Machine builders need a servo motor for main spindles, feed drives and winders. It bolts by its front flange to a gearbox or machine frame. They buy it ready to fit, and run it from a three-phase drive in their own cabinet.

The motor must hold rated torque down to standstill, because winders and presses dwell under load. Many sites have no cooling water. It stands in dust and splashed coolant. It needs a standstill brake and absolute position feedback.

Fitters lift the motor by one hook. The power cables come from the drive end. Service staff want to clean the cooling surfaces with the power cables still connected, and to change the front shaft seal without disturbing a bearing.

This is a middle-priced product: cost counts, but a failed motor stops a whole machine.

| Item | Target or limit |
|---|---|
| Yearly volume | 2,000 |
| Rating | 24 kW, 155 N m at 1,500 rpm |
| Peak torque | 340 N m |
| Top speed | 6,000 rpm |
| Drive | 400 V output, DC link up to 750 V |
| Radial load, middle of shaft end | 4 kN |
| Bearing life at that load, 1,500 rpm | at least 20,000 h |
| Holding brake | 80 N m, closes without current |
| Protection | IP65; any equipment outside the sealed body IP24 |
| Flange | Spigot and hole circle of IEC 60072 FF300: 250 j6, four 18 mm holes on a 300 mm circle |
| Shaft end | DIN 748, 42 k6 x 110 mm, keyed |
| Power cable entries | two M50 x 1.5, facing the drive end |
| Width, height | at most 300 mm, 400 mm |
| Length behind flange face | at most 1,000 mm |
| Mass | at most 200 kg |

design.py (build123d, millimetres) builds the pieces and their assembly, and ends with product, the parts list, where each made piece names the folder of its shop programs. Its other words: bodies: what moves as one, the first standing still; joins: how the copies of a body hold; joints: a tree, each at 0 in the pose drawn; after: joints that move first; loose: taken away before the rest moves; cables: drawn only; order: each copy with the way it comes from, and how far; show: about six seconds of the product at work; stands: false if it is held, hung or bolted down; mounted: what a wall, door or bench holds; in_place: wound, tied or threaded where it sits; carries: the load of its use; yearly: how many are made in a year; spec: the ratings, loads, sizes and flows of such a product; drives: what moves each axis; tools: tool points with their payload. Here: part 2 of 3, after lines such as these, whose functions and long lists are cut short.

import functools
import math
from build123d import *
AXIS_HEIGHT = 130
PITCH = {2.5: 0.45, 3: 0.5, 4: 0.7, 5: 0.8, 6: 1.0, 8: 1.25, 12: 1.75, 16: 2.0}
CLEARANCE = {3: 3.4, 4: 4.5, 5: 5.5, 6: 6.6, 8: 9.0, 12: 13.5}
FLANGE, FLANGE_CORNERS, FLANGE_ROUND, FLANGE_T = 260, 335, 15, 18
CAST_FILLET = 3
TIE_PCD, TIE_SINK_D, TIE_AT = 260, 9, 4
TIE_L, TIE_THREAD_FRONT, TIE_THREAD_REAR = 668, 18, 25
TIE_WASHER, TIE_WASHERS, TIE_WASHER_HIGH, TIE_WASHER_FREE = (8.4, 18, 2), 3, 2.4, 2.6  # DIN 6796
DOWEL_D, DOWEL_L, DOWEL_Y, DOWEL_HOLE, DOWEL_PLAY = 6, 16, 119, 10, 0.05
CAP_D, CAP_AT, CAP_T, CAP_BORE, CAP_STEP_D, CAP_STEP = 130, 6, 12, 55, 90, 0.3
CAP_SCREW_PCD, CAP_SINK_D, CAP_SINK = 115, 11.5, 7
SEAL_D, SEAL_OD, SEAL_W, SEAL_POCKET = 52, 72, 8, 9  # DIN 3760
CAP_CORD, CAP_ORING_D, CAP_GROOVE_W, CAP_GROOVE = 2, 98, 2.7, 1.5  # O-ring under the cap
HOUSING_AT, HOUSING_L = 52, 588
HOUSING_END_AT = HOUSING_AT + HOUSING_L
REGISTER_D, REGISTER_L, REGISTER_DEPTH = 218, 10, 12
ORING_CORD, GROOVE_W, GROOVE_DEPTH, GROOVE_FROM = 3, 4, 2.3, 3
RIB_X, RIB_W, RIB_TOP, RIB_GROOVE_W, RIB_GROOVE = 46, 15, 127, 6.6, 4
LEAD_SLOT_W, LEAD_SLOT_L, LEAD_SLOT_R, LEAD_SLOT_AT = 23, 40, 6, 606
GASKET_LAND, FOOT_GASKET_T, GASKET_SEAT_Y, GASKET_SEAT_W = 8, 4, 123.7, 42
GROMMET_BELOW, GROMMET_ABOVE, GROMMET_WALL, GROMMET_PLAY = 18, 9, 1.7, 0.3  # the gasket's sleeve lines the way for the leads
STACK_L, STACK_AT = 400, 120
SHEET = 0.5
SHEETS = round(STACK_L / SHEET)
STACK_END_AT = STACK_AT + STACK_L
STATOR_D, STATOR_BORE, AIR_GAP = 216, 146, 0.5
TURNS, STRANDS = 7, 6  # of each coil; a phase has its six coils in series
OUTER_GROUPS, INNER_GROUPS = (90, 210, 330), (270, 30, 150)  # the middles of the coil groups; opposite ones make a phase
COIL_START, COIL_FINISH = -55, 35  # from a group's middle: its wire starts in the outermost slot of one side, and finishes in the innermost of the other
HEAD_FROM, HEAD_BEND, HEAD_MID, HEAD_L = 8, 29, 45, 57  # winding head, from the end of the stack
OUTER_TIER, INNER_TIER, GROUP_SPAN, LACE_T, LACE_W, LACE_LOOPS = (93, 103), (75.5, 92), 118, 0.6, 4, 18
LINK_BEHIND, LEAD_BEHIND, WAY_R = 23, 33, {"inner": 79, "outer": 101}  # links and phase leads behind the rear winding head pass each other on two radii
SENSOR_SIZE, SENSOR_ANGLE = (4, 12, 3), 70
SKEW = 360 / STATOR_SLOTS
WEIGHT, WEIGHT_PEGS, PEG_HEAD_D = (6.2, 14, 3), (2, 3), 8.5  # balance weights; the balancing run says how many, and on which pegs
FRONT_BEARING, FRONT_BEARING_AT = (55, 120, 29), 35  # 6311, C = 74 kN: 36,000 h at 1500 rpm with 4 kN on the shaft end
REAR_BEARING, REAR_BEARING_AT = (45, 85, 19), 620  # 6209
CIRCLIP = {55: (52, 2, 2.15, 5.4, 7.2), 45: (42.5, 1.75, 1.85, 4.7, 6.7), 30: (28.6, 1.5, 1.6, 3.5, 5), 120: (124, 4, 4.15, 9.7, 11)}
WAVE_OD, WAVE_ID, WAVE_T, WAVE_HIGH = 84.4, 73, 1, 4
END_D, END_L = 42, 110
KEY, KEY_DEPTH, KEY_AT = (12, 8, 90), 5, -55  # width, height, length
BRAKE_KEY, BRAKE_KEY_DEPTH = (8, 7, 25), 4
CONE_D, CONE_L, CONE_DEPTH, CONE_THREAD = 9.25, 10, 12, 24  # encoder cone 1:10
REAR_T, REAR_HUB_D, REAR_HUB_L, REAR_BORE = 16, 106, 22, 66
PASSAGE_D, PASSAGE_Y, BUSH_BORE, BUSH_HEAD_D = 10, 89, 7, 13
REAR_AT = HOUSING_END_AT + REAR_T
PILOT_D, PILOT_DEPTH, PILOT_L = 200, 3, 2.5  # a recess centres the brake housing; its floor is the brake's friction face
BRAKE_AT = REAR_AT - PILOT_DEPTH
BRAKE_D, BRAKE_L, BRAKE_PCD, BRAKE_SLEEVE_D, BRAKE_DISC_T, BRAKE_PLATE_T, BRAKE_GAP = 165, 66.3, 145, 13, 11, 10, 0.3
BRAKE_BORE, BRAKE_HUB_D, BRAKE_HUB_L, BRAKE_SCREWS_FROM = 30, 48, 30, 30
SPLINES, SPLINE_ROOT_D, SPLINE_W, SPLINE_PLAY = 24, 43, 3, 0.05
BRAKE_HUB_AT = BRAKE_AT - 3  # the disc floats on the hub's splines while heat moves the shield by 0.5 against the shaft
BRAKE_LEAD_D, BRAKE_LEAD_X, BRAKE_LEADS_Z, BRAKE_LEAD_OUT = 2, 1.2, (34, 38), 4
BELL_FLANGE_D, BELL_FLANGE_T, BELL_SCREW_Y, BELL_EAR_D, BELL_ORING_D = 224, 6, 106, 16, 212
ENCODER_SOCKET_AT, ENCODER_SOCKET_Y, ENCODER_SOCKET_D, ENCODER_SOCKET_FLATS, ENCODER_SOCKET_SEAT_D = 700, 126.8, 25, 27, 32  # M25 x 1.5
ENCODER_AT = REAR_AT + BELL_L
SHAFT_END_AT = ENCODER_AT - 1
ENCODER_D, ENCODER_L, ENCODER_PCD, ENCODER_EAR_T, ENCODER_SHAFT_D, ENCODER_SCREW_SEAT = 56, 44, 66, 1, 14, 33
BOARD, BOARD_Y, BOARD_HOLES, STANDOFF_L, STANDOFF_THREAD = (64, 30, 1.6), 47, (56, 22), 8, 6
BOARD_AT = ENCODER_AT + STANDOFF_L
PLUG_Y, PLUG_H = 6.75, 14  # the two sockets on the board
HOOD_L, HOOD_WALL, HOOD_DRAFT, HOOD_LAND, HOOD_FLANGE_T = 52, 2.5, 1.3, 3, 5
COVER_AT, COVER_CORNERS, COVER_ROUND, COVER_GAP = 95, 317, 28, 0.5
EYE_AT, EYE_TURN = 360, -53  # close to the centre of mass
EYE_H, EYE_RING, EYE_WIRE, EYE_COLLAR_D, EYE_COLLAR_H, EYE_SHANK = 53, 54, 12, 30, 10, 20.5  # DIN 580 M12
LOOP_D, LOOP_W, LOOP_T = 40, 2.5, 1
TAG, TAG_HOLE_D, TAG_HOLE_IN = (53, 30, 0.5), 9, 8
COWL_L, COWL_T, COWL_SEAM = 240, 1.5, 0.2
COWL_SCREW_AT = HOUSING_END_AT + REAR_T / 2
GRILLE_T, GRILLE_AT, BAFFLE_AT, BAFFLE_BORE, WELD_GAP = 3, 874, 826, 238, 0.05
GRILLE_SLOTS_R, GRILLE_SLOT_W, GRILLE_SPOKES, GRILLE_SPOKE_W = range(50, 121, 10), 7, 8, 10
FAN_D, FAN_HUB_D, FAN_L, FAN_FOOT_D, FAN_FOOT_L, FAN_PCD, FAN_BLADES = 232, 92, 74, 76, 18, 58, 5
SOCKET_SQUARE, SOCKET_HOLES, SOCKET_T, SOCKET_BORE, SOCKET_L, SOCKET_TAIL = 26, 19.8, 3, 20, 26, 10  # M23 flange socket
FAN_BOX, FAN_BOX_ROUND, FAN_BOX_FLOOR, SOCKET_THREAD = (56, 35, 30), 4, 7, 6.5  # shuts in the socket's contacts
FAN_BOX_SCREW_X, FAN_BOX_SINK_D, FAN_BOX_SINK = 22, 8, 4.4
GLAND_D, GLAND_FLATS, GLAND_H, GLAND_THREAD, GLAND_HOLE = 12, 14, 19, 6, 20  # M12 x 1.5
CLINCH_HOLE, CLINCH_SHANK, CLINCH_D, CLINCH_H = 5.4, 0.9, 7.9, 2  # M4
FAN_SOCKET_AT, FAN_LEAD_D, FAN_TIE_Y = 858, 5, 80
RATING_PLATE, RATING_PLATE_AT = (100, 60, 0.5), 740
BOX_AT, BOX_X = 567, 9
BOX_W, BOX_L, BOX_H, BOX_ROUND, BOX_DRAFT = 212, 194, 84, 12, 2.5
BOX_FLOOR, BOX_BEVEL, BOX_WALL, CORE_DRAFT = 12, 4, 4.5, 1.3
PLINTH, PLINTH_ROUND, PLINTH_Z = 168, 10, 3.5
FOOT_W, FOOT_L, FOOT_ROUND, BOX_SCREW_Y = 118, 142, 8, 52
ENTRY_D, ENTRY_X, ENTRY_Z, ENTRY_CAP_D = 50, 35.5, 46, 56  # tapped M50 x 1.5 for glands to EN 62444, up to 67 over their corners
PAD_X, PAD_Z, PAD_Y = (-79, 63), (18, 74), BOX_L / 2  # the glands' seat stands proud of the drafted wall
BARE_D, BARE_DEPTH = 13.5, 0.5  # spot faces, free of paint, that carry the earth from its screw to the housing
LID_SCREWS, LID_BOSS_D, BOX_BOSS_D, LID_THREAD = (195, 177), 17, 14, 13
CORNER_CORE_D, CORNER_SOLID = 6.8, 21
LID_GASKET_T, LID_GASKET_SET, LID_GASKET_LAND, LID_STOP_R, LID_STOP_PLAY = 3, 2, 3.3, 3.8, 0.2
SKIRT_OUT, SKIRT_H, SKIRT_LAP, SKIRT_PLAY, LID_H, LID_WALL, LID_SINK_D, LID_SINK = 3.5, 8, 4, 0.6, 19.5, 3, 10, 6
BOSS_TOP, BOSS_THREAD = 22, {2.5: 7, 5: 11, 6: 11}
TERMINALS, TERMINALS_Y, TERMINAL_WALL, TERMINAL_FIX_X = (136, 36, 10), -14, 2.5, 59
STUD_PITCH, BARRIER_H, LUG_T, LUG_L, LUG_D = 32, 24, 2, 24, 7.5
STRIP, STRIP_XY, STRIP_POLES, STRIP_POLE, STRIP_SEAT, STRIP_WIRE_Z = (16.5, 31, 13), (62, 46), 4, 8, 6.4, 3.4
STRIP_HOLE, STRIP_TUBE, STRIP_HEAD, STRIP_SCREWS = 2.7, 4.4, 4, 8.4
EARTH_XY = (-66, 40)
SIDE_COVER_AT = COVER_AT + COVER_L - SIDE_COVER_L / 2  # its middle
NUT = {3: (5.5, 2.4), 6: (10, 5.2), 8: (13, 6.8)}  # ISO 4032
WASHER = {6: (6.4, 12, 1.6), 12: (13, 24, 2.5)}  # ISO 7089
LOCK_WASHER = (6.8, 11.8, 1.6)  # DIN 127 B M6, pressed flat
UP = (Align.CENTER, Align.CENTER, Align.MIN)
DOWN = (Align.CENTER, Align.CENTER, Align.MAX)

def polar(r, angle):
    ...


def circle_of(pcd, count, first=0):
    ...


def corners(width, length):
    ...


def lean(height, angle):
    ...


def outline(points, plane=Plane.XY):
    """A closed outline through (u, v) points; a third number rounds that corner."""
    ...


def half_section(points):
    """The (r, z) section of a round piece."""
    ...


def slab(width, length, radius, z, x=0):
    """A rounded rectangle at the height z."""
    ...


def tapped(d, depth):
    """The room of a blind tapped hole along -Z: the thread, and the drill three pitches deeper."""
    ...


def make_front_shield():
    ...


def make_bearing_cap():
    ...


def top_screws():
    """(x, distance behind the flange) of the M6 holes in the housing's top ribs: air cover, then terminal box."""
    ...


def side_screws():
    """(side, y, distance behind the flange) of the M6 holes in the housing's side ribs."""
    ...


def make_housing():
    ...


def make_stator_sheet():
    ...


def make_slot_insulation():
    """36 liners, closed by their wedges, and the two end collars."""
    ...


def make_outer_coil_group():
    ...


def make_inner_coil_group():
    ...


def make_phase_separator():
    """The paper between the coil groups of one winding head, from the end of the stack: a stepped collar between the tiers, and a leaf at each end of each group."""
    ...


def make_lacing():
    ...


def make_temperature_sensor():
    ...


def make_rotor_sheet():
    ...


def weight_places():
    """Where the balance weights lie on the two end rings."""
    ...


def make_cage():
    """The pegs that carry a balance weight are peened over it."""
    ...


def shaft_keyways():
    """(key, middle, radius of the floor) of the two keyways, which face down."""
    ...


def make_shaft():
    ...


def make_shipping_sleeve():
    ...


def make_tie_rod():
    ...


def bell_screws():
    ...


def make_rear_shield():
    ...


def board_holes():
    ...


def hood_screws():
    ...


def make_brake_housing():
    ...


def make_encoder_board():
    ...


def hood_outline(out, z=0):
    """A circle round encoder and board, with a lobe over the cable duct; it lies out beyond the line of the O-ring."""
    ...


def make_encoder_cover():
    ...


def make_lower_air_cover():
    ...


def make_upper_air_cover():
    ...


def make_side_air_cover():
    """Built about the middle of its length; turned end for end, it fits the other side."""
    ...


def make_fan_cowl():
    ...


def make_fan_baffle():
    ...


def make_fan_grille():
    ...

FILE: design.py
def make_fan_box():
    width, length, height = FAN_BOX
    with BuildPart() as box:
        extrude(slab(width, length, FAN_BOX_ROUND, 0), amount=height)
        with Locations((0, 0, height)):
            CounterBoreHole(GLAND_D / 2, SOCKET_BORE / 2, height - FAN_BOX_FLOOR)
            with GridLocations(2 * FAN_BOX_SCREW_X, 1, 2, 1):
                CounterBoreHole(CLEARANCE[4] / 2, FAN_BOX_SINK_D / 2, FAN_BOX_SINK)
            with Locations(*corners(SOCKET_HOLES, SOCKET_HOLES)):
                add(tapped(3, SOCKET_THREAD), mode=Mode.SUBTRACT)
    return box.part


def make_rating_plate():
    with BuildPart() as plate:
        extrude(slab(*RATING_PLATE[:2], 3, 0), amount=RATING_PLATE[2])
    return plate.part


BOX_NARROW = lean(BOX_H - BOX_FLOOR - BOX_BEVEL, BOX_DRAFT)  # each wall leans in by this, down to the bevel
RIM_W = BOX_NARROW + BOX_WALL - lean(BOX_H - BOX_FLOOR - BOX_WALL, CORE_DRAFT)


def box_slab(inset, z):
    return slab(BOX_W - 2 * inset, BOX_L - 2 * inset, max(BOX_ROUND - inset, 3), z, BOX_X)


def gland_seat():
    with BuildSketch(Plane.XZ.offset(PAD_Y)) as seat:
        with Locations((sum(PAD_X) / 2, sum(PAD_Z) / 2)):
            RectangleRounded(PAD_X[1] - PAD_X[0], PAD_Z[1] - PAD_Z[0], CAST_FILLET)
    return seat.sketch


def entries():
    return [Plane((x, -PAD_Y, ENTRY_Z), (1, 0, 0), (0, -1, 0)) for x in (-ENTRY_X, ENTRY_X)]


def box_body():
    with BuildPart() as body:
        loft([box_slab(BOX_NARROW + BOX_BEVEL, BOX_FLOOR), box_slab(BOX_NARROW, BOX_FLOOR + BOX_BEVEL), box_slab(0, BOX_H)], ruled=True)
        extrude(slab(PLINTH, PLINTH, PLINTH_ROUND, BOX_FLOOR), amount=PLINTH_Z - BOX_FLOOR, taper=3)
        extrude(slab(FOOT_W, FOOT_L, FOOT_ROUND, PLINTH_Z), amount=-PLINTH_Z, taper=3)
        extrude(gland_seat(), amount=-BOX_WALL, taper=-3)
    return body.part


def box_room():
    floor, step = BOX_FLOOR + BOX_WALL, PLINTH_Z + BOX_WALL
    with BuildPart() as room:
        loft([box_slab(BOX_NARROW + BOX_WALL, floor), box_slab(RIM_W, BOX_H)], ruled=True)
        extrude(slab(PLINTH - 2 * BOX_WALL, PLINTH - 2 * BOX_WALL, PLINTH_ROUND - BOX_WALL, floor), amount=step - floor, taper=4)
        extrude(slab(FOOT_W - 2 * BOX_WALL, FOOT_L - 2 * BOX_WALL, FOOT_ROUND - BOX_WALL, step), amount=-PLINTH_Z, taper=5)
        fillet(room.edges().group_by(Axis.Z)[0], 1)
    return room.part


def lid_screws():
    return [(BOX_X + x, y) for x, y in corners(*LID_SCREWS)]


def box_bosses():
    """(x, y, thread) of the bosses on the box's floor: terminal board, signal strip, earth screw."""
    return [*[(x, TERMINALS_Y, 5) for x in (-TERMINAL_FIX_X, TERMINAL_FIX_X)], *[(STRIP_XY[0], STRIP_XY[1] + way * STRIP_POLE, 2.5) for way in (-1, 1)], (*EARTH_XY, 6)]


def box_casting():
    body = box_body()
    with BuildPart() as box:
        add(body)
        add(box_room(), mode=Mode.SUBTRACT)
        with Locations(*[(x, y, BOX_H) for x, y in lid_screws()]):
            Cone(BOX_BOSS_D / 2 + 1.5, BOX_BOSS_D / 2, BOX_H - BOX_FLOOR - 1, align=DOWN)
        add(body, mode=Mode.INTERSECT)
        with Locations(*[(BOX_X + x, y, BOX_H - CORNER_SOLID) for x, y in corners(LID_SCREWS[0] - 3, LID_SCREWS[1] - 3)]):  # the corners are cored from below
            Cone(CORNER_CORE_D / 2 + 0.8, CORNER_CORE_D / 2, BOX_H - CORNER_SOLID - BOX_FLOOR, align=DOWN, mode=Mode.SUBTRACT)
        for x, y, d in box_bosses():
            with Locations((x, y, BOSS_TOP)):
                Cone(d + 1.5, d + 0.5, BOSS_TOP - PLINTH_Z - 1, align=DOWN)
        with BuildSketch():
            with Locations((0, LEAD_SLOT_AT - BOX_AT)):
                RectangleRounded(LEAD_SLOT_W + 1, LEAD_SLOT_L + 1, LEAD_SLOT_R)
        extrude(amount=BOX_WALL, taper=5, mode=Mode.SUBTRACT)
    return box.part


def bare_spots():
    """(x, y, height as cast) of the spot faces: four for the box screws, one for the earth screw."""
    return [*[(x, y, BOX_WALL) for x, y in corners(2 * RIB_X, 2 * BOX_SCREW_Y)], (*EARTH_XY, BOSS_TOP)]


def make_terminal_box():
    with BuildPart() as box:
        add(box_casting())
        with Locations(*corners(2 * RIB_X, 2 * BOX_SCREW_Y)):
            Cylinder(CLEARANCE[6] / 2, BOX_WALL, align=UP, mode=Mode.SUBTRACT)
        with Locations(*[(x, y, BOX_H) for x, y in lid_screws()]):
            add(tapped(5, LID_THREAD), mode=Mode.SUBTRACT)
        for x, y, d in box_bosses():
            with Locations((x, y, BOSS_TOP)):
                add(tapped(d, BOSS_THREAD[d]), mode=Mode.SUBTRACT)
        with Locations(*entries()):
            Cylinder(ENTRY_D / 2, 2 * BOX_WALL, align=DOWN, mode=Mode.SUBTRACT)
        with Locations(*bare_spots()):
            Cylinder(BARE_D / 2, 2 * BARE_DEPTH, mode=Mode.SUBTRACT)
    return box.part


LID_SEAT = SKIRT_LAP + LID_GASKET_SET


def lid_slab(inset, z, radius=None):
    return slab(BOX_W - 2 * inset, BOX_L - 2 * inset, radius or BOX_ROUND - inset, z)


def lid_stops(radius):
    """The four corners, from radius inside each screw outward, where the lid stands on the box; the gasket passes inside them."""
    with BuildSketch() as stops:
        with Locations(*corners(*(span + 2 * (BOX_ROUND - radius) for span in LID_SCREWS))):
            RectangleRounded(2 * BOX_ROUND, 2 * BOX_ROUND, radius)
    return stops.sketch


def lid_room():
    with BuildPart() as room:
        loft([lid_slab(-SKIRT_PLAY - 0.4, 0), lid_slab(-SKIRT_PLAY, LID_SEAT)], ruled=True)
        extrude(Plane.XY.offset(SKIRT_LAP) * lid_stops(LID_STOP_R), amount=LID_GASKET_SET, mode=Mode.SUBTRACT)
        loft([lid_slab(RIM_W, LID_SEAT), lid_slab(RIM_W + 1, LID_H - LID_WALL)], ruled=True)
    return room.part


def make_box_lid():
    with BuildPart() as lid:
        loft([lid_slab(-SKIRT_OUT, 0), lid_slab(0.3 - SKIRT_OUT, SKIRT_H)], ruled=True)
        fillet(lid.edges().group_by(Axis.Z)[-1], 2)
        loft([lid_slab(1.5, SKIRT_H), lid_slab(3, LID_H)], ruled=True)
        fillet(lid.edges().group_by(Axis.Z)[-1], 1.5)
        with Locations(*[(x, y, SKIRT_H) for x, y in corners(*LID_SCREWS)]):
            Cone(LID_BOSS_D / 2 + 0.2, LID_BOSS_D / 2 - 0.3, LID_H - SKIRT_H, align=UP)
        add(lid_room(), mode=Mode.SUBTRACT)
        with Locations(*[(x, y, LID_SEAT) for x, y in corners(*LID_SCREWS)]):
            Cone(LID_BOSS_D / 2 - 1.2, LID_BOSS_D / 2 - 0.5, LID_H - LID_SEAT - 1, align=UP)
            Cone(CLEARANCE[5] / 2, CLEARANCE[5] / 2 + 0.45, LID_H - LID_SINK - LID_SEAT, align=UP, mode=Mode.SUBTRACT)
            Cone(CLEARANCE[5] / 2 + 0.1, CLEARANCE[5] / 2, LID_GASKET_SET, align=DOWN, mode=Mode.SUBTRACT)
            with Locations((0, 0, LID_H - LID_SEAT)):
                Cone(LID_SINK_D / 2, LID_SINK_D / 2 + 0.4, LID_SINK, align=DOWN, mode=Mode.SUBTRACT)
    return lid.part


def make_lid_gasket():
    stops = lid_stops(LID_STOP_R + LID_STOP_PLAY)
    with BuildPart() as gasket:
        with BuildSketch():
            RectangleRounded(BOX_W, BOX_L, BOX_ROUND)
            Rectangle(BOX_W - 2 * RIM_W, BOX_L - 2 * RIM_W, mode=Mode.SUBTRACT)
            with Locations(*corners(*LID_SCREWS)):
                Circle(LID_STOP_R + LID_STOP_PLAY + LID_GASKET_LAND)
            add(stops, mode=Mode.SUBTRACT)
        extrude(amount=LID_GASKET_T)
    return gasket.part


def lead_slot(inset, z):
    return slab(LEAD_SLOT_W - 2 * inset, LEAD_SLOT_L - 2 * inset, LEAD_SLOT_R - max(inset, 0), z)


def grommet_way():
    with BuildPart() as way:
        extrude(lead_slot(GROMMET_PLAY + GROMMET_WALL, -GROMMET_BELOW), amount=GROMMET_BELOW + GROMMET_ABOVE, taper=0.6)
    return way.part


def make_foot_gasket():
    with BuildPart() as gasket:
        extrude(lead_slot(-GASKET_LAND, 0), amount=FOOT_GASKET_T, taper=1)
        for reach in (-GROMMET_BELOW, GROMMET_ABOVE):
            extrude(lead_slot(GROMMET_PLAY, 0), amount=reach, taper=1)
        add(grommet_way(), mode=Mode.SUBTRACT)
    return gasket.part


def terminal_board_room():
    width, length, height = TERMINALS
    with BuildPart() as room:
        extrude(slab(width - 2 * TERMINAL_WALL, length - 2 * TERMINAL_WALL, 2, 0), amount=height - TERMINAL_WALL, taper=1)
    return room.part


def make_terminal_board():
    width, length, height = TERMINALS
    with BuildPart() as board:
        extrude(slab(width, length, 2 + TERMINAL_WALL, 0), amount=height, taper=1)
        add(terminal_board_room(), mode=Mode.SUBTRACT)
        with BuildSketch(Plane.XY.offset(height)):  # barriers between the phases
            with GridLocations(STUD_PITCH, 1, 4, 1):
                SlotOverall(length - 2, TERMINAL_WALL, rotation=90)
        extrude(amount=BARRIER_H, taper=1)
        with BuildSketch(Plane.XY.offset(height - TERMINAL_WALL)):  # collars that keep the studs from turning
            with GridLocations(STUD_PITCH, 1, 3, 1):
                RegularPolygon(NUT[6][0] / 2 + 2.1, 6, major_radius=False)
        extrude(amount=-5, taper=1)
        with BuildSketch(Plane.XY.offset(height - TERMINAL_WALL)):
            with GridLocations(STUD_PITCH, 1, 3, 1):
                RegularPolygon(NUT[6][0] / 2 + 0.1, 6, major_radius=False)
        extrude(amount=-5, taper=-1, mode=Mode.SUBTRACT)
        with GridLocations(STUD_PITCH, 1, 3, 1):
            Hole(6.2 / 2)
        with GridLocations(2 * TERMINAL_FIX_X, 1, 2, 1):
            Cone(4.7, 4.9, height - 1, align=UP)
            Cone(CLEARANCE[5] / 2, CLEARANCE[5] / 2 + 0.15, height, align=UP, mode=Mode.SUBTRACT)
    return board.part


def make_tag():
    with BuildPart() as tag:
        extrude(slab(*TAG[:2], 4, 0, TAG[0] / 2 - TAG_HOLE_IN), amount=TAG[2])
        Hole(TAG_HOLE_D / 2)
    return tag.part


# Bought parts


def make_bearing_ring(size, outer):
    """One ring of a sealed ball bearing; the outer one is drawn with the seals, and with the balls as a band in the inner ring's track."""
    bore, outside, width = size
    land, race, middle = bore / 2 + 0.15 * (outside - bore), outside / 2 - 0.13 * (outside - bore), width / 2
    r = land + 0.1 * outer
    track = [(r, middle + 4.5), (r - 2, middle + 2), (r - 2, middle - 2), (r, middle - 4.5)]
    with BuildPart() as ring:
        if outer:
            revolve(half_section([(r, 1), (race, 1), (race, 0), (outside / 2, 0, 1), (outside / 2, width, 1), (race, width), (race, width - 1), (r, width - 1), *track]))
        else:
            revolve(half_section([(r, 0), (bore / 2, 0, 1), (bore / 2, width, 1), (r, width), *track]))
    return ring.part


def make_circlip(d):
    groove, thickness, _, back, lug = CIRCLIP[d]
    with BuildPart() as clip:
        with BuildSketch():
            with Locations((0, 0.2 * back)):
                Circle(groove / 2 + 0.8 * back)
            with Locations(*[polar(groove / 2 + lug / 2, angle) for angle in (-104, -76)]):
                Circle(lug / 2 + 0.3)
                Circle(1.1, mode=Mode.SUBTRACT)
            Circle(groove / 2, mode=Mode.SUBTRACT)
            Rectangle(d / 12, d, align=(Align.CENTER, Align.MAX), mode=Mode.SUBTRACT)
        extrude(amount=thickness)
    return clip.part


def make_bore_circlip(d):
    groove, thickness, _, back, lug = CIRCLIP[d]
    with BuildPart() as clip:
        with BuildSketch():
            Circle(groove / 2)
            with Locations((0, -0.2 * back)):
                Circle(groove / 2 - 0.8 * back, mode=Mode.SUBTRACT)
            with Locations(*[polar(groove / 2 - lug / 2 - 0.5, angle) for angle in (-104, -76)]):
                Circle(lug / 2 - 0.5)
                Circle(2, mode=Mode.SUBTRACT)
            Rectangle(d / 6, d, align=(Align.CENTER, Align.MAX), mode=Mode.SUBTRACT)
        extrude(amount=thickness)
    return clip.part


def wave_edge(radius):
    wave = (WAVE_HIGH - WAVE_T) / 2
    return Edge.make_spline([(*polar(radius, a), wave + wave * math.cos(math.radians(3 * a))) for a in range(0, 360, 10)], periodic=True)


def make_wave_spring():
    with BuildPart() as spring:
        extrude(Face.make_surface_from_curves(wave_edge(WAVE_ID / 2), wave_edge(WAVE_OD / 2)), amount=WAVE_T, dir=(0, 0, 1))
    return spring.part


def make_shaft_seal():
    """Its lip points to the shaft end, so that water presses it on, and the shaft enters it from behind."""
    r, out, w = SEAL_D / 2, SEAL_OD / 2, SEAL_W
    with BuildPart() as seal:
        revolve(half_section([(out - 1.5, 0), (out - 0.5, 0), (out, 0.8), (out, w), (r + 2, w), (r + 2, w - 1), (r, w - 4), (r, 2), (r + 1, 2), (r + 1, w - 4.3), (r + 2.5, w - 2.2), (out - 1.5, w - 2.2)]))
    return seal.part


def make_o_ring(middle_d, cord=ORING_CORD):
    with BuildPart() as ring:
        Torus(middle_d / 2, cord / 2)
    return ring.part


def make_cover_o_ring():
    """As it lies in the encoder cover's groove."""
    path = hood_outline(0).wire()
    with BuildPart() as ring:
        with BuildSketch(Plane(path @ 0, z_dir=path % 0)):
            Circle(CAP_CORD / 2)
        sweep(path=path)
    return ring.part


def make_key(size):
    width, height, length = size
    with BuildPart() as key:
        with BuildSketch():
            SlotOverall(length, width)
        extrude(amount=height)
        chamfer(key.edges().filter_by(Plane.XY), 0.3)
    return key.part


def make_brake_leads():
    """The two leads of the brake's coil, where they leave its body."""
    with BuildPart() as leads:
        with Locations(*[Plane((-BRAKE_LEAD_X, BRAKE_D / 2, z), z_dir=(0, 1, 0)) for z in BRAKE_LEADS_Z]):
            Cylinder(BRAKE_LEAD_D / 2, 2 * BRAKE_LEAD_OUT)
    return leads.part


def make_brake_body():
    coil, leads = BRAKE_DISC_T + BRAKE_PLATE_T + BRAKE_GAP, make_brake_leads()
    with BuildPart() as body:
        with Locations((0, 0, coil)):
            Cylinder(BRAKE_D / 2, BRAKE_L - coil, align=UP)
        chamfer(body.edges().group_by(Axis.Z)[-1], 1.5)
        with Locations(*circle_of(BRAKE_PCD, 3, BRAKE_SCREWS_FROM)):
            Cylinder(BRAKE_SLEEVE_D / 2, coil, align=UP)
            Hole(8.4 / 2)
        Hole(BRAKE_HUB_D / 2 + 0.5)
        with Locations((0, 0, BRAKE_L)):
            Cylinder(0.36 * BRAKE_PCD, 0.8, align=DOWN, mode=Mode.SUBTRACT)
        add(leads, mode=Mode.SUBTRACT)
    return body.part


def make_brake_armature():
    with BuildPart() as plate:
        with Locations((0, 0, BRAKE_DISC_T)):
            Cylinder(BRAKE_D / 2 - 0.5, BRAKE_PLATE_T, align=UP)
        Hole(BRAKE_HUB_D / 2 + 0.5)
        with Locations(*circle_of(BRAKE_PCD, 3, BRAKE_SCREWS_FROM)):
            Hole(BRAKE_SLEEVE_D / 2 + 0.2)
    return plate.part


def splines(play):
    with BuildSketch() as teeth:
        Circle(SPLINE_ROOT_D / 2 + play)
        with PolarLocations(BRAKE_HUB_D / 2 + play, SPLINES):
            Rectangle(BRAKE_HUB_D - SPLINE_ROOT_D, SPLINE_W + 2 * play, align=(Align.MAX, Align.CENTER))
    return teeth.sketch


def make_brake_hub():
    with BuildPart() as hub:
        extrude(splines(0), amount=BRAKE_HUB_L)
        Hole(BRAKE_BORE / 2)
        Box(BRAKE_KEY[0], BRAKE_BORE / 2 + 3.3, BRAKE_HUB_L, align=(Align.CENTER, Align.MAX, Align.MIN), mode=Mode.SUBTRACT)
    return hub.part


def make_brake_disc():
    bore = splines(SPLINE_PLAY)
    with BuildPart() as disc:
        Cylinder((BRAKE_PCD - BRAKE_SLEEVE_D) / 2 - 1, BRAKE_DISC_T, align=UP)
        extrude(bore, amount=BRAKE_DISC_T, mode=Mode.SUBTRACT)
    return disc.part


def make_encoder_body():
    with BuildPart() as body:
        with Locations((0, 0, 4)):
            Cylinder(ENCODER_D / 2, ENCODER_L - 4, align=UP)
        chamfer(body.edges().group_by(Axis.Z)[-1], 2)
        with BuildSketch():  # spring coupling: it holds the body against turning only
            SlotCenterToCenter(ENCODER_PCD, 10)
            Circle(ENCODER_D / 2 - 4, mode=Mode.SUBTRACT)
        extrude(amount=ENCODER_EAR_T)
        with GridLocations(ENCODER_D - 5, 1, 2, 1):
            Box(1, 10, 4, align=UP)
        with Locations(*circle_of(ENCODER_PCD, 2)):
            Hole(CLEARANCE[3] / 2)
        Hole(ENCODER_SHAFT_D / 2 + 0.05)
    return body.part


def make_encoder_shaft():
    with BuildPart() as shaft:
        revolve(half_section([(2.65, -CONE_L), ((CONE_D - CONE_L / 10) / 2, -CONE_L), (CONE_D / 2, 0), (CONE_D / 2, 2), (ENCODER_SHAFT_D / 2, 2), (ENCODER_SHAFT_D / 2, ENCODER_SCREW_SEAT), (2.65, ENCODER_SCREW_SEAT)]))
    return shaft.part


def make_fan_motor():
    with BuildPart() as motor:
        Cylinder(FAN_FOOT_D / 2, FAN_FOOT_L, align=UP)
        with Locations((0, 0, FAN_FOOT_L)):
            Cylinder(FAN_HUB_D / 2 - 6.3, FAN_L - FAN_FOOT_L - 4.3, align=UP)
        with Locations(*circle_of(FAN_PCD, 4, 45)):
            Cylinder(4 / 2, 12, align=UP, mode=Mode.SUBTRACT)
    return motor.part


def make_fan_impeller():
    root, start = FAN_HUB_D / 2, FAN_FOOT_L + 10
    section = outline([(root - 2, -1.5), (FAN_D / 2, -3), (FAN_D / 2, 3), (root - 2, 1.5)], Plane.XY.offset(start))
    blade = Solid.extrude_linear_with_rotation(section.face(), (0, 0, start), (0, 0, 36), 52)
    with BuildPart() as impeller:
        revolve(half_section([(root - 6, FAN_FOOT_L + 2), (root, FAN_FOOT_L + 2), (root, FAN_L, 6), (0, FAN_L), (0, FAN_L - 4), (root - 6, FAN_L - 4)]))
        with PolarLocations(0, FAN_BLADES):
            add(blade)
    return impeller.part


def socket_shell(pins):
    with BuildPart() as shell:
        Cylinder(21 / 2, SOCKET_L, align=UP)
        Cylinder(SOCKET_BORE / 2 - 0.5, SOCKET_TAIL, align=DOWN)
        with Locations((0, 0, SOCKET_L)):
            Cylinder(18 / 2, 14, align=DOWN, mode=Mode.SUBTRACT)
            with Locations((0, 9, 0)):
                Box(2, 2, 14, align=DOWN)  # keys the plug
        with Locations((0, 0, SOCKET_L - 14)):
            with PolarLocations(6, pins):
                Cylinder(0.5, 8, align=UP)
    return shell.part


def make_fan_socket():
    with BuildPart() as socket:
        add(socket_shell(6))
        extrude(slab(SOCKET_SQUARE, SOCKET_SQUARE, 3, 0), amount=SOCKET_T)
        with Locations(*corners(SOCKET_HOLES, SOCKET_HOLES)):
            Hole(3.2 / 2)
    return socket.part


def make_encoder_socket():
    with BuildPart() as socket:
        add(socket_shell(12))
        Cylinder(ENCODER_SOCKET_D / 2, GLAND_THREAD, align=DOWN)
        with BuildSketch():
            RegularPolygon(ENCODER_SOCKET_FLATS / 2, 6, major_radius=False, rotation=30)
        extrude(amount=8)
    return socket.part


def make_fan_gland():
    """Tightened on the fan's lead."""
    with BuildPart() as gland:
        revolve(half_section([(0, -GLAND_THREAD), (GLAND_D / 2 - 0.7, -GLAND_THREAD), (GLAND_D / 2, 0.7 - GLAND_THREAD), (GLAND_D / 2, 0), (GLAND_FLATS / 2 - 0.3, 0), (GLAND_FLATS / 2 - 0.3, GLAND_H, 3), (0, GLAND_H)]))
        with BuildSketch(Plane.XY, Plane.XY.offset(6)):  # the hexagons of body and dome nut
            RegularPolygon(GLAND_FLATS / 2, 6, major_radius=False)
        extrude(amount=5)
        Hole(FAN_LEAD_D / 2 + 0.1)
    return gland.part


def make_clinch_nut():
    with BuildPart() as nut:
        Cylinder(CLINCH_D / 2, CLINCH_H, align=UP)
        Cylinder(CLINCH_HOLE / 2, CLINCH_SHANK, align=DOWN)
        Hole(4 / 2)
    return nut.part


def make_entry_cap():
    r = ENTRY_D / 2
    with BuildPart() as cap:
        revolve(half_section([(0, 1.5), (ENTRY_CAP_D / 2, 1.5, 0.8), (ENTRY_CAP_D / 2, 0), (r, 0), (r, -8), (r - 1, -9), (r - 3, -9), (r - 3, 0), (0, 0)]))
    return cap.part

def make_lifting_eye():
    with BuildPart() as eye:
        Cylinder(12 / 2, EYE_SHANK, align=DOWN)
        chamfer(eye.edges().group_by(Axis.Z)[0], 1)
        revolve(half_section([(0, 0), (EYE_COLLAR_D / 2, 0), (EYE_COLLAR_D / 2, EYE_COLLAR_H - 2, 2), (EYE_WIRE / 4, EYE_COLLAR_H), (0, EYE_COLLAR_H)]))
        with Locations(Location((0, 0, EYE_H - EYE_RING / 2), (90, 0, 0))):
            Torus((EYE_RING - EYE_WIRE) / 2, EYE_WIRE / 2)
    return eye.part


def make_tag_loop():
    with BuildPart() as loop:
        with BuildSketch():
            Circle(LOOP_D / 2)
            Circle(LOOP_D / 2 - LOOP_T, mode=Mode.SUBTRACT)
        extrude(amount=LOOP_W / 2, both=True)
    return loop.part


def make_cable_tie():
    """Drawn round a spoke of the grille and the fan's lead; z = 0 is the spoke's rear face."""
    width, height = GRILLE_SPOKE_W + 0.8, GRILLE_T + FAN_LEAD_D + 0.2
    with BuildPart() as tie:
        with BuildSketch(Plane.XZ):
            with Locations((0, -height / 2)):
                RectangleRounded(width + 2, height + 2, 1.3)
                RectangleRounded(width, height, 0.3, mode=Mode.SUBTRACT)
        extrude(amount=2.5 / 2, both=True)
        with Locations((0, 0, -height)):
            Box(5, 4.7, 3.6, align=DOWN)
    return tie.part


def make_cable_bush():
    r, bore, wall = PASSAGE_D / 2, BUSH_BORE / 2, REAR_T - PILOT_DEPTH
    with BuildPart() as bush:
        revolve(half_section([(bore, 1.5, 0.8), (BUSH_HEAD_D / 2, 1.5), (BUSH_HEAD_D / 2, 0), (r - 0.1, 0), (r - 0.1, -wall), (r + 0.4, -wall - 0.5), (r - 0.4, -wall - 3), (bore, -wall - 3)]))
        Box(3, BUSH_HEAD_D, 3 * REAR_T, align=(Align.CENTER, Align.MAX, Align.CENTER), mode=Mode.SUBTRACT)  # slit, so that it snaps in
    return bush.part


def make_signal_strip():
    width, length, height = STRIP
    with BuildPart() as strip:
        Box(length - 2, STRIP_HOLE + 2.4, 2.5, align=UP)  # the web that joins the poles
        with GridLocations(STRIP_POLE, 1, STRIP_POLES, 1):
            Box(STRIP_POLE - 1, width, STRIP_SEAT, align=UP)
        with GridLocations(STRIP_POLE, STRIP_SCREWS, STRIP_POLES, 2):  # towers round the clamp screws
            Cylinder(STRIP_HEAD / 2 + 1.05, height, align=UP)
        with GridLocations(STRIP_POLE, 1, STRIP_POLES - 1, 1):
            Hole(STRIP_HOLE / 2)
        with GridLocations(STRIP_POLE, 1, STRIP_POLES, 1):
            with Locations(Location((0, 0, STRIP_WIRE_Z), (90, 0, 0))):
                Hole(STRIP_TUBE / 2 + 0.03)
        with GridLocations(STRIP_POLE, STRIP_SCREWS, STRIP_POLES, 2):
            with Locations((0, 0, STRIP_WIRE_Z)):
                Cylinder(2.5 / 2 + 0.5, height, align=UP, mode=Mode.SUBTRACT)
            with Locations((0, 0, STRIP_WIRE_Z + STRIP_TUBE / 2)):
                Cylinder(STRIP_HEAD / 2 + 0.25, height, align=UP, mode=Mode.SUBTRACT)
    return strip.part


def make_cable_lug():
    with BuildPart() as lug:
        with BuildSketch():
            Circle(6)
            Rectangle(12, 10, align=(Align.CENTER, Align.MIN))
            Circle(6.4 / 2, mode=Mode.SUBTRACT)
        extrude(amount=LUG_T)
        with BuildSketch(Plane.ZX.offset(9)):
            with Locations((LUG_D / 2, 0)):
                Circle(LUG_D / 2)
        extrude(amount=LUG_L - 9)
    return lug.part


def make_standoff():
    flats, neck = NUT[3][0], 1.5 * PITCH[3]
    with BuildPart() as standoff:
        Cylinder(0.59 * flats, STANDOFF_L, align=UP)
        chamfer(standoff.edges().filter_by(GeomType.CIRCLE), 0.08 * flats)
        with BuildSketch():
            RegularPolygon(flats / 2, 6, major_radius=False, rotation=30)
        extrude(amount=STANDOFF_L, mode=Mode.INTERSECT)
        with Locations((0, 0, STANDOFF_L)):
            Cylinder(3 / 2, STANDOFF_THREAD, align=DOWN, mode=Mode.SUBTRACT)
        Cylinder(3 / 2 - 0.65 * PITCH[3], neck, align=DOWN)
        with Locations((0, 0, -neck)):
            Cylinder(3 / 2, STANDOFF_THREAD - neck, align=DOWN)
        chamfer(standoff.edges().group_by(Axis.Z)[0], 0.6 * PITCH[3])
    return standoff.part


def make_socket_screw(d, length):
    head, key = {2.5: (4.5, 2), 4: (7, 3), 5: (8.5, 4), 6: (10, 5), 8: (13, 6)}[d]
    with BuildPart() as screw:
        revolve(half_section([(0, -length), (0.4 * d, -length), (d / 2, 0.1 * d - length), (d / 2, 0), (head / 2, 0), (head / 2, 0.9 * d), (head / 2 - 0.1 * d, d), (0, d)]))
        with BuildSketch(Plane.XY.offset(d)):
            RegularPolygon(key / 2, 6, major_radius=False)
        extrude(amount=-0.55 * d, mode=Mode.SUBTRACT)
    return screw.part


def make_button_screw(d, length):
    head, height, key = {3: (5.7, 1.65, 2), 4: (7.6, 2.2, 2.5), 6: (10.5, 3.3, 4)}[d]
    with BuildPart() as screw:
        with BuildSketch(Plane.XZ):
            with BuildLine():
                Polyline((0.25 * head, height), (0, height), (0, -length), (0.4 * d, -length), (d / 2, 0.1 * d - length), (d / 2, 0), (head / 2, 0), (head / 2, 0.15 * height))
                RadiusArc((head / 2, 0.15 * height), (0.25 * head, height), -0.55 * head)
            make_face()
        revolve()
        with BuildSketch(Plane.XY.offset(height)):
            RegularPolygon(key / 2, 6, major_radius=False)
        extrude(amount=-0.6 * height, mode=Mode.SUBTRACT)
    return screw.part


def make_terminal_stud(length):
    with BuildPart() as bolt:
        with BuildSketch():
            RegularPolygon(NUT[6][0] / 2, 6, major_radius=False)
        extrude(amount=4)
        Cylinder(6 / 2, length, align=DOWN)
    return bolt.part


def make_nut(d):
    with BuildPart() as nut:
        with BuildSketch():
            RegularPolygon(NUT[d][0] / 2, 6, major_radius=False)
        extrude(amount=NUT[d][1])
        Hole(d / 2)
    return nut.part


def make_washer(bore, outside, thickness):
    with BuildPart() as washer:
        Cylinder(outside / 2, thickness, align=UP)
        Hole(bore / 2)
    return washer.part


def make_lock_washer():
    with BuildPart() as washer:
        add(make_washer(*LOCK_WASHER))
        with Locations(Location((LOCK_WASHER[1] / 2, 0, LOCK_WASHER[2] / 2), (30, 0, 0))):
            Box(LOCK_WASHER[1] / 2, 0.4, 4 * LOCK_WASHER[2], mode=Mode.SUBTRACT)
    return washer.part


def make_conical_washer():
    """As fitted, about its middle, with a land at each rim; it is hollow toward -Z."""
    bore, rim, thickness, half = TIE_WASHER[0] / 2, TIE_WASHER[1] / 2, TIE_WASHER[2], TIE_WASHER_HIGH / 2
    with BuildPart() as washer:
        revolve(half_section([(bore, half), (bore + 1, half), (rim, thickness - half), (rim, -half), (rim - 1, -half), (bore, half - thickness)]))
    return washer.part


def make_pin(d, length):
    with BuildPart() as pin:
        Cylinder(d / 2, length, align=UP)
        chamfer(pin.edges().filter_by(GeomType.CIRCLE), d / 10)
    return pin.part


# Places

MOTOR = Location(Plane((0, 0, AXIS_HEIGHT), (-1, 0, 0), (0, 1, 0)))
BOX_Z = AXIS_HEIGHT + RIB_TOP
TOP_Z = AXIS_HEIGHT + FLANGE / 2
LID_Z = BOX_H - SKIRT_LAP
STUD_X = (-STUD_PITCH, 0, STUD_PITCH)
LUG_Z = BOSS_TOP + TERMINALS[2] + NUT[6][1]
EARTH_Z = BOSS_TOP - BARE_DEPTH
FAN_BOX_Z = TOP_Z + FAN_BOX[2]
TIE_STACK = [(x, y, k) for k in range(TIE_WASHERS) for x, y in circle_of(TIE_PCD, 4, 45)]
LOOP_PLACE = Location((-15.5, EYE_AT + 1, TOP_Z + 12), (-23, -23, 0))
TAG_PLACE = Location((-31.2, EYE_AT + 4.7, TOP_Z + 2.5), (0, 0, 186)) * Rotation(-9.5, 0, 0)


def on_axis(at, x=0, y=0, turn=0):
    return MOTOR * Location((x, y, at), (0, 0, turn))


def facing_front(at, x=0, y=0):
    return on_axis(at, x, y) * Rotation(0, 180, 0)


def on_side(side, y, at):
    return Location(Plane((side * FLANGE / 2, at, AXIS_HEIGHT + y), (0, 1, 0), (side, 0, 0)))


def in_box(x, y, z):
    return Location((x, BOX_AT + y, BOX_Z + z))


def in_keyway(middle, floor):
    return Location(Plane((0, middle, AXIS_HEIGHT - floor), (0, 1, 0), (0, 0, -1)))


if __name__ == "__main__":
    stator_sheet, rotor_sheet, lacing = make_stator_sheet(), make_rotor_sheet(), make_lacing()
    outer_group, inner_group = make_outer_coil_group(), make_inner_coil_group()
    shield_o_ring = make_o_ring(REGISTER_D - 2 * GROOVE_DEPTH + ORING_CORD)
    dowel, tie_rod, entry_cap, lug, standoff = make_pin(DOWEL_D, DOWEL_L), make_tie_rod(), make_entry_cap(), make_cable_lug(), make_standoff()
    cap_screw, brake_screw, bell_screw, lid_screw = make_socket_screw(6, 14), make_socket_screw(8, 80), make_socket_screw(6, 20), make_socket_screw(5, 20)
    cover_screw, small_screw, fan_screw, strip_screw = make_button_screw(6, 16), make_button_screw(3, 6), make_button_screw(4, 10), make_socket_screw(2.5, 12)
    stud, brass_nut, brass_washer, sealing_washer = make_terminal_stud(25), make_nut(6), make_washer(*WASHER[6]), make_washer(6.7, 11, 1)
    tie_nut, tie_washer, lock_washer, clinch_nut = make_nut(8), make_conical_washer(), make_lock_washer(), make_clinch_nut()
    separator, weight, side_cover = make_phase_separator(), make_washer(*WEIGHT), make_side_air_cover()
    socket_screw, hood_screw, fan_box_screw = make_button_screw(3, 8), make_socket_screw(5, 14), make_socket_screw(4, 30)
    groove_middle = GROOVE_FROM + GROOVE_W / 2
    assembly = Compound(children=[
        on_axis(HOUSING_AT) * make_housing(),  # Housing-1
        on_axis(0) * make_front_shield(),  # Front shield-1
        on_axis(CAP_AT) * make_bearing_cap(),  # Bearing cap-1
        on_axis(CAP_AT + CAP_T - SEAL_POCKET) * make_shaft_seal(),  # Shaft seal-1
        on_axis(CAP_AT + CAP_T + CAP_GROOVE / 2) * make_o_ring(CAP_ORING_D, CAP_CORD),  # Cap O-ring-1
        on_axis(FRONT_BEARING_AT + FRONT_BEARING[2]) * make_bore_circlip(FRONT_BEARING[1]),  # Bore circlip-1
        *[facing_front(CAP_AT + CAP_SINK, x, y) * cap_screw for x, y in circle_of(CAP_SCREW_PCD, 4, 45)],  # Cap screw
        on_axis(FRONT_BEARING_AT) * make_bearing_ring(FRONT_BEARING, True),  # Front bearing outer ring-1
        on_axis(FRONT_BEARING_AT) * make_bearing_ring(FRONT_BEARING, False),  # Front bearing inner ring-1
        on_axis(FRONT_BEARING_AT - CIRCLIP[55][1]) * make_circlip(55),  # Front circlip-1
        *[on_axis(at) * shield_o_ring for at in (HOUSING_AT + groove_middle, HOUSING_END_AT - groove_middle)],  # Shield O-ring
        *[on_axis(at - DOWEL_L / 2, 0, DOWEL_Y) * dowel for at in (HOUSING_AT, HOUSING_END_AT)],  # Dowel
        *[on_axis(STACK_AT + k * SHEET) * stator_sheet for k in range(SHEETS)],  # Stator sheet
        on_axis(STACK_AT) * make_slot_insulation(),  # Slot insulation-1
        *[on_axis(STACK_AT, turn=angle) * outer_group for angle in OUTER_GROUPS],  # Outer coil group
        *[on_axis(STACK_AT, turn=angle) * inner_group for angle in INNER_GROUPS],  # Inner coil group
        *[place * separator for place in (facing_front(STACK_AT), on_axis(STACK_END_AT))],  # Phase separator
        *[place * lacing for place in (facing_front(STACK_AT), on_axis(STACK_END_AT))],  # Lacing
        on_axis(STACK_END_AT + HEAD_MID, *polar(sum(OUTER_TIER) / 2, SENSOR_ANGLE), SENSOR_ANGLE) * make_temperature_sensor(),  # Temperature sensor-1
        on_axis(0) * make_shaft(),  # Shaft-1
        *[on_axis(STACK_AT + k * SHEET, turn=SKEW * (k + 0.5) / SHEETS) * rotor_sheet for k in range(SHEETS)],  # Rotor sheet
        on_axis(STACK_AT) * make_cage(),  # Cage-1
        *[on_axis(STACK_AT) * place * weight for place in weight_places()],  # Balance weight
        in_keyway(*shaft_keyways()[0][1:]) * make_key(KEY),  # Shaft key-1
        on_axis(-END_L) * make_shipping_sleeve(),  # Shipping sleeve-1
        on_axis(REAR_BEARING_AT) * make_bearing_ring(REAR_BEARING, True),  # Rear bearing outer ring-1
        on_axis(REAR_BEARING_AT) * make_bearing_ring(REAR_BEARING, False),  # Rear bearing inner ring-1
        on_axis(REAR_BEARING_AT + REAR_BEARING[2]) * make_circlip(45),  # Rear circlip-1
        on_axis(REAR_BEARING_AT + REAR_BEARING[2]) * make_wave_spring(),  # Wave spring-1
        on_axis(HOUSING_END_AT) * make_rear_shield(),  # Rear shield-1
        *[on_axis(TIE_AT, x, y) * tie_rod for x, y in circle_of(TIE_PCD, 4, 45)],  # Tie rod
        *[on_axis(REAR_AT + (k + 0.5) * TIE_WASHER_HIGH, x, y) * Rotation(180 * k, 0, 0) * tie_washer for x, y, k in TIE_STACK],  # Tie washer
        *[on_axis(REAR_AT + TIE_WASHERS * TIE_WASHER_HIGH, x, y) * tie_nut for x, y in circle_of(TIE_PCD, 4, 45)],  # Tie nut
        on_axis(BRAKE_AT, 0, PASSAGE_Y) * make_cable_bush(),  # Cable bush-1
        in_keyway(*shaft_keyways()[1][1:]) * make_key(BRAKE_KEY),  # Brake key-1
        on_axis(BRAKE_AT) * make_brake_body(),  # Brake body-1
        on_axis(BRAKE_AT) * make_brake_leads(),  # Brake leads-1
        on_axis(BRAKE_AT) * make_brake_armature(),  # Brake armature-1
        on_axis(BRAKE_AT) * make_brake_disc(),  # Brake disc-1
        on_axis(BRAKE_HUB_AT) * make_brake_hub(),  # Brake hub-1
        on_axis(BRAKE_HUB_AT + BRAKE_HUB_L) * make_circlip(30),  # Brake circlip-1
        *[on_axis(BRAKE_AT + BRAKE_L, x, y) * brake_screw for x, y in circle_of(BRAKE_PCD, 3, BRAKE_SCREWS_FROM)],  # Brake screw
        on_axis(REAR_AT + GROOVE_DEPTH / 2) * make_o_ring(BELL_ORING_D),  # Brake housing O-ring-1
        on_axis(REAR_AT) * make_brake_housing(),  # Brake housing-1
        *[on_axis(REAR_AT + BELL_FLANGE_T, x, y) * bell_screw for x, y in bell_screws()],  # Brake housing screw
        Location((0, ENCODER_SOCKET_AT, AXIS_HEIGHT + ENCODER_SOCKET_Y)) * make_encoder_socket(),  # Encoder socket-1
        on_axis(ENCODER_AT) * make_encoder_body(),  # Encoder body-1
        on_axis(SHAFT_END_AT) * make_encoder_shaft(),  # Encoder shaft-1
        on_axis(SHAFT_END_AT + ENCODER_SCREW_SEAT) * make_socket_screw(5, 55),  # Cone screw-1
        *[on_axis(ENCODER_AT + ENCODER_EAR_T, x, y) * small_screw for x, y in circle_of(ENCODER_PCD, 2)],  # Coupling screw
        *[on_axis(ENCODER_AT, x, y) * standoff for x, y in board_holes()],  # Standoff
        on_axis(BOARD_AT, 0, BOARD_Y) * make_encoder_board(),  # Encoder board-1
        *[on_axis(BOARD_AT + BOARD[2], x, y) * small_screw for x, y in board_holes()],  # Board screw
        on_axis(ENCODER_AT + CAP_GROOVE / 2) * make_cover_o_ring(),  # Cover O-ring-1
        on_axis(ENCODER_AT) * make_encoder_cover(),  # Encoder cover-1
        *[on_axis(ENCODER_AT + HOOD_FLANGE_T, x, y) * hood_screw for x, y in hood_screws()],  # Encoder cover screw
        on_axis(COVER_AT) * make_upper_air_cover(),  # Upper air cover-1
        on_axis(COVER_AT, turn=180) * make_lower_air_cover(),  # Lower air cover-1
        *[place * side_cover for place in (on_axis(SIDE_COVER_AT), facing_front(SIDE_COVER_AT))],  # Side air cover
        *[Location((x, at, TOP_Z)) * cover_screw for x, at in top_screws()[:2]],  # Top screw
        *[on_side(*place) * cover_screw for place in side_screws()],  # Side screw
        on_axis(HOUSING_END_AT) * make_fan_cowl(),  # Fan cowl-1
        on_axis(BAFFLE_AT) * make_fan_baffle(),  # Fan baffle-1
        on_axis(GRILLE_AT) * make_fan_grille(),  # Fan grille-1
        facing_front(GRILLE_AT) * make_fan_motor(),  # Fan motor-1
        facing_front(GRILLE_AT) * make_fan_impeller(),  # Fan impeller-1
        *[on_axis(GRILLE_AT + GRILLE_T, x, y) * fan_screw for x, y in circle_of(FAN_PCD, 4, 45)],  # Fan screw
        *[on_side(side, y, COWL_SCREW_AT) * cover_screw for side in (-1, 1) for y in (-RIB_X, RIB_X)],  # Cowl screw
        *[Location((x, FAN_SOCKET_AT, TOP_Z - COWL_T), (180, 0, 0)) * clinch_nut for x in (-FAN_BOX_SCREW_X, FAN_BOX_SCREW_X)],  # Clinch nut
        Location((0, FAN_SOCKET_AT, TOP_Z)) * make_fan_box(),  # Fan box-1
        Location((0, FAN_SOCKET_AT, TOP_Z), (180, 0, 0)) * make_fan_gland(),  # Fan gland-1
        *[Location((x, FAN_SOCKET_AT, FAN_BOX_Z - FAN_BOX_SINK)) * fan_box_screw for x in (-FAN_BOX_SCREW_X, FAN_BOX_SCREW_X)],  # Fan box screw
        Location((0, FAN_SOCKET_AT, FAN_BOX_Z)) * make_fan_socket(),  # Fan socket-1
        *[Location((x, FAN_SOCKET_AT + y, FAN_BOX_Z + SOCKET_T)) * socket_screw for x, y in corners(SOCKET_HOLES, SOCKET_HOLES)],  # Fan socket screw
        on_axis(GRILLE_AT + GRILLE_T, 0, FAN_TIE_Y) * make_cable_tie(),  # Cable tie-1
        on_side(1, 0, RATING_PLATE_AT) * make_rating_plate(),  # Rating plate-1
        Location((0, LEAD_SLOT_AT, AXIS_HEIGHT + GASKET_SEAT_Y)) * make_foot_gasket(),  # Foot gasket-1
        in_box(0, 0, 0) * make_terminal_box(),  # Terminal box-1
        *[in_box(x, y, BOX_WALL - BARE_DEPTH) * sealing_washer for x, y in corners(2 * RIB_X, 2 * BOX_SCREW_Y)],  # Sealing washer
        *[in_box(x, y, BOX_WALL - BARE_DEPTH + 1) * bell_screw for x, y in corners(2 * RIB_X, 2 * BOX_SCREW_Y)],  # Box screw
        in_box(0, TERMINALS_Y, BOSS_TOP) * make_terminal_board(),  # Terminal board-1
        *[in_box(x, TERMINALS_Y, BOSS_TOP + TERMINALS[2]) * make_socket_screw(5, 18) for x in (-TERMINAL_FIX_X, TERMINAL_FIX_X)],  # Terminal board screw
        *[in_box(x, TERMINALS_Y, BOSS_TOP + TERMINALS[2] - TERMINAL_WALL) * Rotation(180, 0, 0) * stud for x in STUD_X],  # Terminal stud
        *[in_box(x, TERMINALS_Y, z) * brass_nut for z in (LUG_Z - NUT[6][1], LUG_Z + LUG_T + WASHER[6][2] + LOCK_WASHER[2]) for x in STUD_X],  # Terminal nut
        *[in_box(x, TERMINALS_Y, LUG_Z) * lug for x in STUD_X],  # Phase lug
        *[in_box(x, TERMINALS_Y, LUG_Z + LUG_T) * brass_washer for x in STUD_X],  # Terminal washer
        *[in_box(x, TERMINALS_Y, LUG_Z + LUG_T + WASHER[6][2]) * lock_washer for x in STUD_X],  # Terminal lock washer
        in_box(*EARTH_XY, EARTH_Z) * brass_washer,  # Earth washer-1
        in_box(*EARTH_XY, EARTH_Z + WASHER[6][2]) * lock_washer,  # Earth lock washer-1
        in_box(*EARTH_XY, EARTH_Z + WASHER[6][2] + LOCK_WASHER[2]) * make_socket_screw(6, 12),  # Earth screw-1
        in_box(*STRIP_XY, BOSS_TOP) * Rotation(0, 0, 90) * make_signal_strip(),  # Signal strip-1
        *[in_box(x, y, BOSS_TOP + STRIP_SEAT) * strip_screw for x, y, d in box_bosses() if d == 2.5],  # Strip screw
        *[in_box(0, 0, 0) * Location(entry) * entry_cap for entry in entries()],  # Entry cap
        in_box(BOX_X, 0, BOX_H - (LID_GASKET_T - LID_GASKET_SET) / 2) * make_lid_gasket(),  # Lid gasket-1
        in_box(BOX_X, 0, LID_Z) * make_box_lid(),  # Box lid-1
        *[in_box(x, y, LID_Z + LID_H - LID_SINK) * lid_screw for x, y in lid_screws()],  # Lid screw
        Location((0, EYE_AT, TOP_Z)) * make_washer(*WASHER[12]),  # Eye washer-1
        Location((0, EYE_AT, TOP_Z + WASHER[12][2]), (0, 0, EYE_TURN)) * make_lifting_eye(),  # Lifting eye-1
        LOOP_PLACE * make_tag_loop(),  # Tag loop-1
        TAG_PLACE * make_tag(),  # Tag-1
    ])


def copies(name, count):
    return [f"{name}-{k + 1}" for k in range(count)]


def thread(d, start, end, male=False, pitch=None):
    return {"male": male, "d": d, "pitch": pitch or PITCH[d], "from": list(start), "to": list(end)}


def made(folder, material, finish, **more):
    return {"folder": folder, "material": material, "finish": finish, **more}


def bought(name, material, finish, grams, **more):
    return {"bought": name, "material": material, "finish": finish, "grams": grams, **more}


def put(names, way, travel):
    return {"put": [names] if isinstance(names, str) else names, "from": list(way), "travel": travel}


def cable(d, finish, *points):
    """Points are (x, distance behind the flange, height over the axis, direction)."""
    return {"d": d, "finish": finish, "through": [["frame", [x, at, AXIS_HEIGHT + y], list(way)] for x, at, y, way in points]}


def head_point(group, angle):
    """Where a lead leaves the rear winding head; the angle is counted as seen from behind."""
    tier, reach = (OUTER_TIER, HEAD_MID) if group == "outer" else (INNER_TIER, HEAD_L)
    x, y = polar(sum(tier) / 2, angle)
    return -x, STACK_END_AT + reach, y


def through_grommet(x, behind, way):
    """The lower and the upper point of a lead in the foot gasket's sleeve."""
    return [(x, LEAD_SLOT_AT + behind, y, way) for y in (STATOR_D / 2 + 2, RIB_TOP + 6)]


def strip_pole(poles):
    """Where a core enters the signal strip, so many poles from its middle."""
    return STRIP_XY[0] - STRIP[0] / 2, BOX_AT + STRIP_XY[1] + poles * STRIP_POLE, RIB_TOP + BOSS_TOP + STRIP_WIRE_Z, RIGHT


def coil_end(middle, end):
    """(tier, angle) of the start or the finish of the coil group that lies about the angle middle."""
    return "outer" if middle % 360 in OUTER_GROUPS else "inner", middle + end


def round_head(group, start, end, behind):
    """The middle of a wire's way from one angle to another, behind a tier of the rear winding head."""
    middle = (start + end) / 2
    (x, y), (tx, ty) = polar(WAY_R[group], middle), polar(math.copysign(1, end - start), middle + 90)
    return -x, STACK_END_AT + HEAD_L + behind, y, (-tx, 0, ty)


def link(first, start, second, end):
    """An insulated link between two coil groups, behind the rear winding head."""
    return cable(5, "white silicone", (*head_point(first, start), REAR), round_head(first, start, end, LINK_BEHIND), (*head_point(second, end), FRONT))


def to_start(phase):
    """A lead's points from the foot gasket to the start of its phase; the two outer leads run round the winding head."""
    group, angle = coil_end(phase, COIL_START)
    way = [round_head("inner", 90, angle, LEAD_BEHIND)] if group == "outer" else []
    return [*way, (*head_point(group, angle), FRONT)]


FRONT, REAR, ABOVE, BELOW, LEFT, RIGHT = (0, -1, 0), (0, 1, 0), (0, 0, 1), (0, 0, -1), (-1, 0, 0), (1, 0, 0)
STATOR_SHEETS, ROTOR_SHEETS = copies("Stator sheet", SHEETS), copies("Rotor sheet", SHEETS)
COIL_GROUPS = copies("Outer coil group", 3) + copies("Inner coil group", 3)
WEIGHTS = copies("Balance weight", 2 * len(WEIGHT_PEGS))
BRAKE = "spring-applied holding brake 80 N m, 24 V 50 W, 6000 rpm, bore 30, 165 x 66.3, disc floating on a splined hub"
ENCODER = "optical absolute encoder 56 x 40, 2048 sine periods, 5 V, 115 C, cone shaft 9.25, flat spring coupling for 1.5 of end float either way"
FAN = "external-rotor fan motor with impeller 232, three-phase 400 V 110 W, 2700 rpm, with thermal cut-out"
WIRE = f"enamelled copper wire 1.25 mm, class 200, wound as three concentric coils of {TURNS} turns, {STRANDS} wires in hand"
LUG_END = BOX_AT + TERMINALS_Y + LUG_L, RIB_TOP + LUG_Z + LUG_D / 2
SENSOR_END = head_point("outer", SENSOR_ANGLE)[0], STACK_END_AT + HEAD_MID + SENSOR_SIZE[2], head_point("outer", SENSOR_ANGLE)[2]
PLUG_AT = BOARD_AT + BOARD[2] + PLUG_H

product = {
    "name": "Asynchronous servo motor, frame 130",
    "yearly": 2000,
    "pieces": {
        "Housing": made("housing", "aluminium 6063-T6", "dark grey paint"),
        # The front shield is painted black wherever it is left as cast, and is bright wherever it is machined
        "Front shield": made("front_shield", "cast iron", "bright steel", inside="black paint", threads=[thread(8, (x, y, 0), (x, y, FLANGE_T)) for x, y in circle_of(TIE_PCD, 4, 45)]),
        "Bearing cap": made("bearing_cap", "steel C45", "bright steel"),
        "Stator sheet": made("stator_sheet", "electrical steel M400-50A", "grey steel"),
        "Rotor sheet": made("rotor_sheet", "electrical steel M400-50A", "grey steel"),
        "Cage": made("cage", "aluminium A380", "aluminium", set=True),
        "Shaft": made("shaft", "steel C45", "bright steel"),
        "Shipping sleeve": made("shipping_sleeve", "TPE", "#f23a2e plastic"),
        "Rear shield": made("rear_shield", "cast iron", "black paint"),
        "Tie rod": made("tie_rod", "alloy steel 42CrMo4", "zinc steel", threads=[thread(8, (0, 0, 0), (0, 0, TIE_THREAD_FRONT), True), thread(8, (0, 0, TIE_L), (0, 0, TIE_L - TIE_THREAD_REAR), True)]),
        "Brake housing": made("brake_housing", "aluminium A380", "aluminium"),
        "Encoder board": made("encoder_board", "FR4", "green"),
        "Encoder cover": made("encoder_cover", "aluminium A380", "aluminium"),
        "Upper air cover": made("upper_air_cover", "aluminium 5052-H32", "polished aluminium"),
        "Lower air cover": made("lower_air_cover", "aluminium 5052-H32", "polished aluminium"),
        "Side air cover": made("side_air_cover", "aluminium 5052-H32", "polished aluminium"),
        "Fan box": made("fan_box", "aluminium 6061-T6", "aluminium"),
        "Fan cowl": made("fan_cowl", "steel DC01", "black paint"),
        "Fan baffle": made("fan_baffle", "steel DC01", "black paint"),
        "Fan grille": made("fan_grille", "steel DC01", "black paint"),
        "Rating plate": made("rating_plate", "aluminium 5052-H32", "aluminium"),
        "Foot gasket": made("foot_gasket", "rubber NBR", "black rubber"),
        "Terminal box": made("terminal_box", "aluminium A380", "#38383c paint"),
        "Terminal board": made("terminal_board", "PBT-GF30 V0", "#d8cfb8 plastic"),
        "Lid gasket": made("lid_gasket", "foam", "black foam"),  # closed-cell EPDM
        "Box lid": made("box_lid", "aluminium A380", "#38383c paint"),
        "Tag": made("tag", "PP", "#a9cdd6 plastic"),
        "Slot insulation": bought("aramid paper 0.3, folded into liners, wedges and end collars", "aramid paper", "#eee8d5 plastic", 190, flexible=True),
        "Outer coil group": bought(WIRE, "copper wire", "copper", 2080),
        "Inner coil group": bought(WIRE, "copper wire", "copper", 1900),
        "Phase separator": bought("aramid paper 0.3, cut and folded into phase separators", "aramid paper", "#eee8d5 plastic", 9, flexible=True),
        "Lacing": bought("polyester lacing tape 4 x 0.6", "fabric", "white", 10),
        "Balance weight": bought("balancing washer 6.2 x 14 x 3, steel", "steel", "zinc steel", 2.9),
        "Temperature sensor": bought("winding temperature sensor KTY84-130, 2 mA", "epoxy", "#2a62b8 plastic", 1),
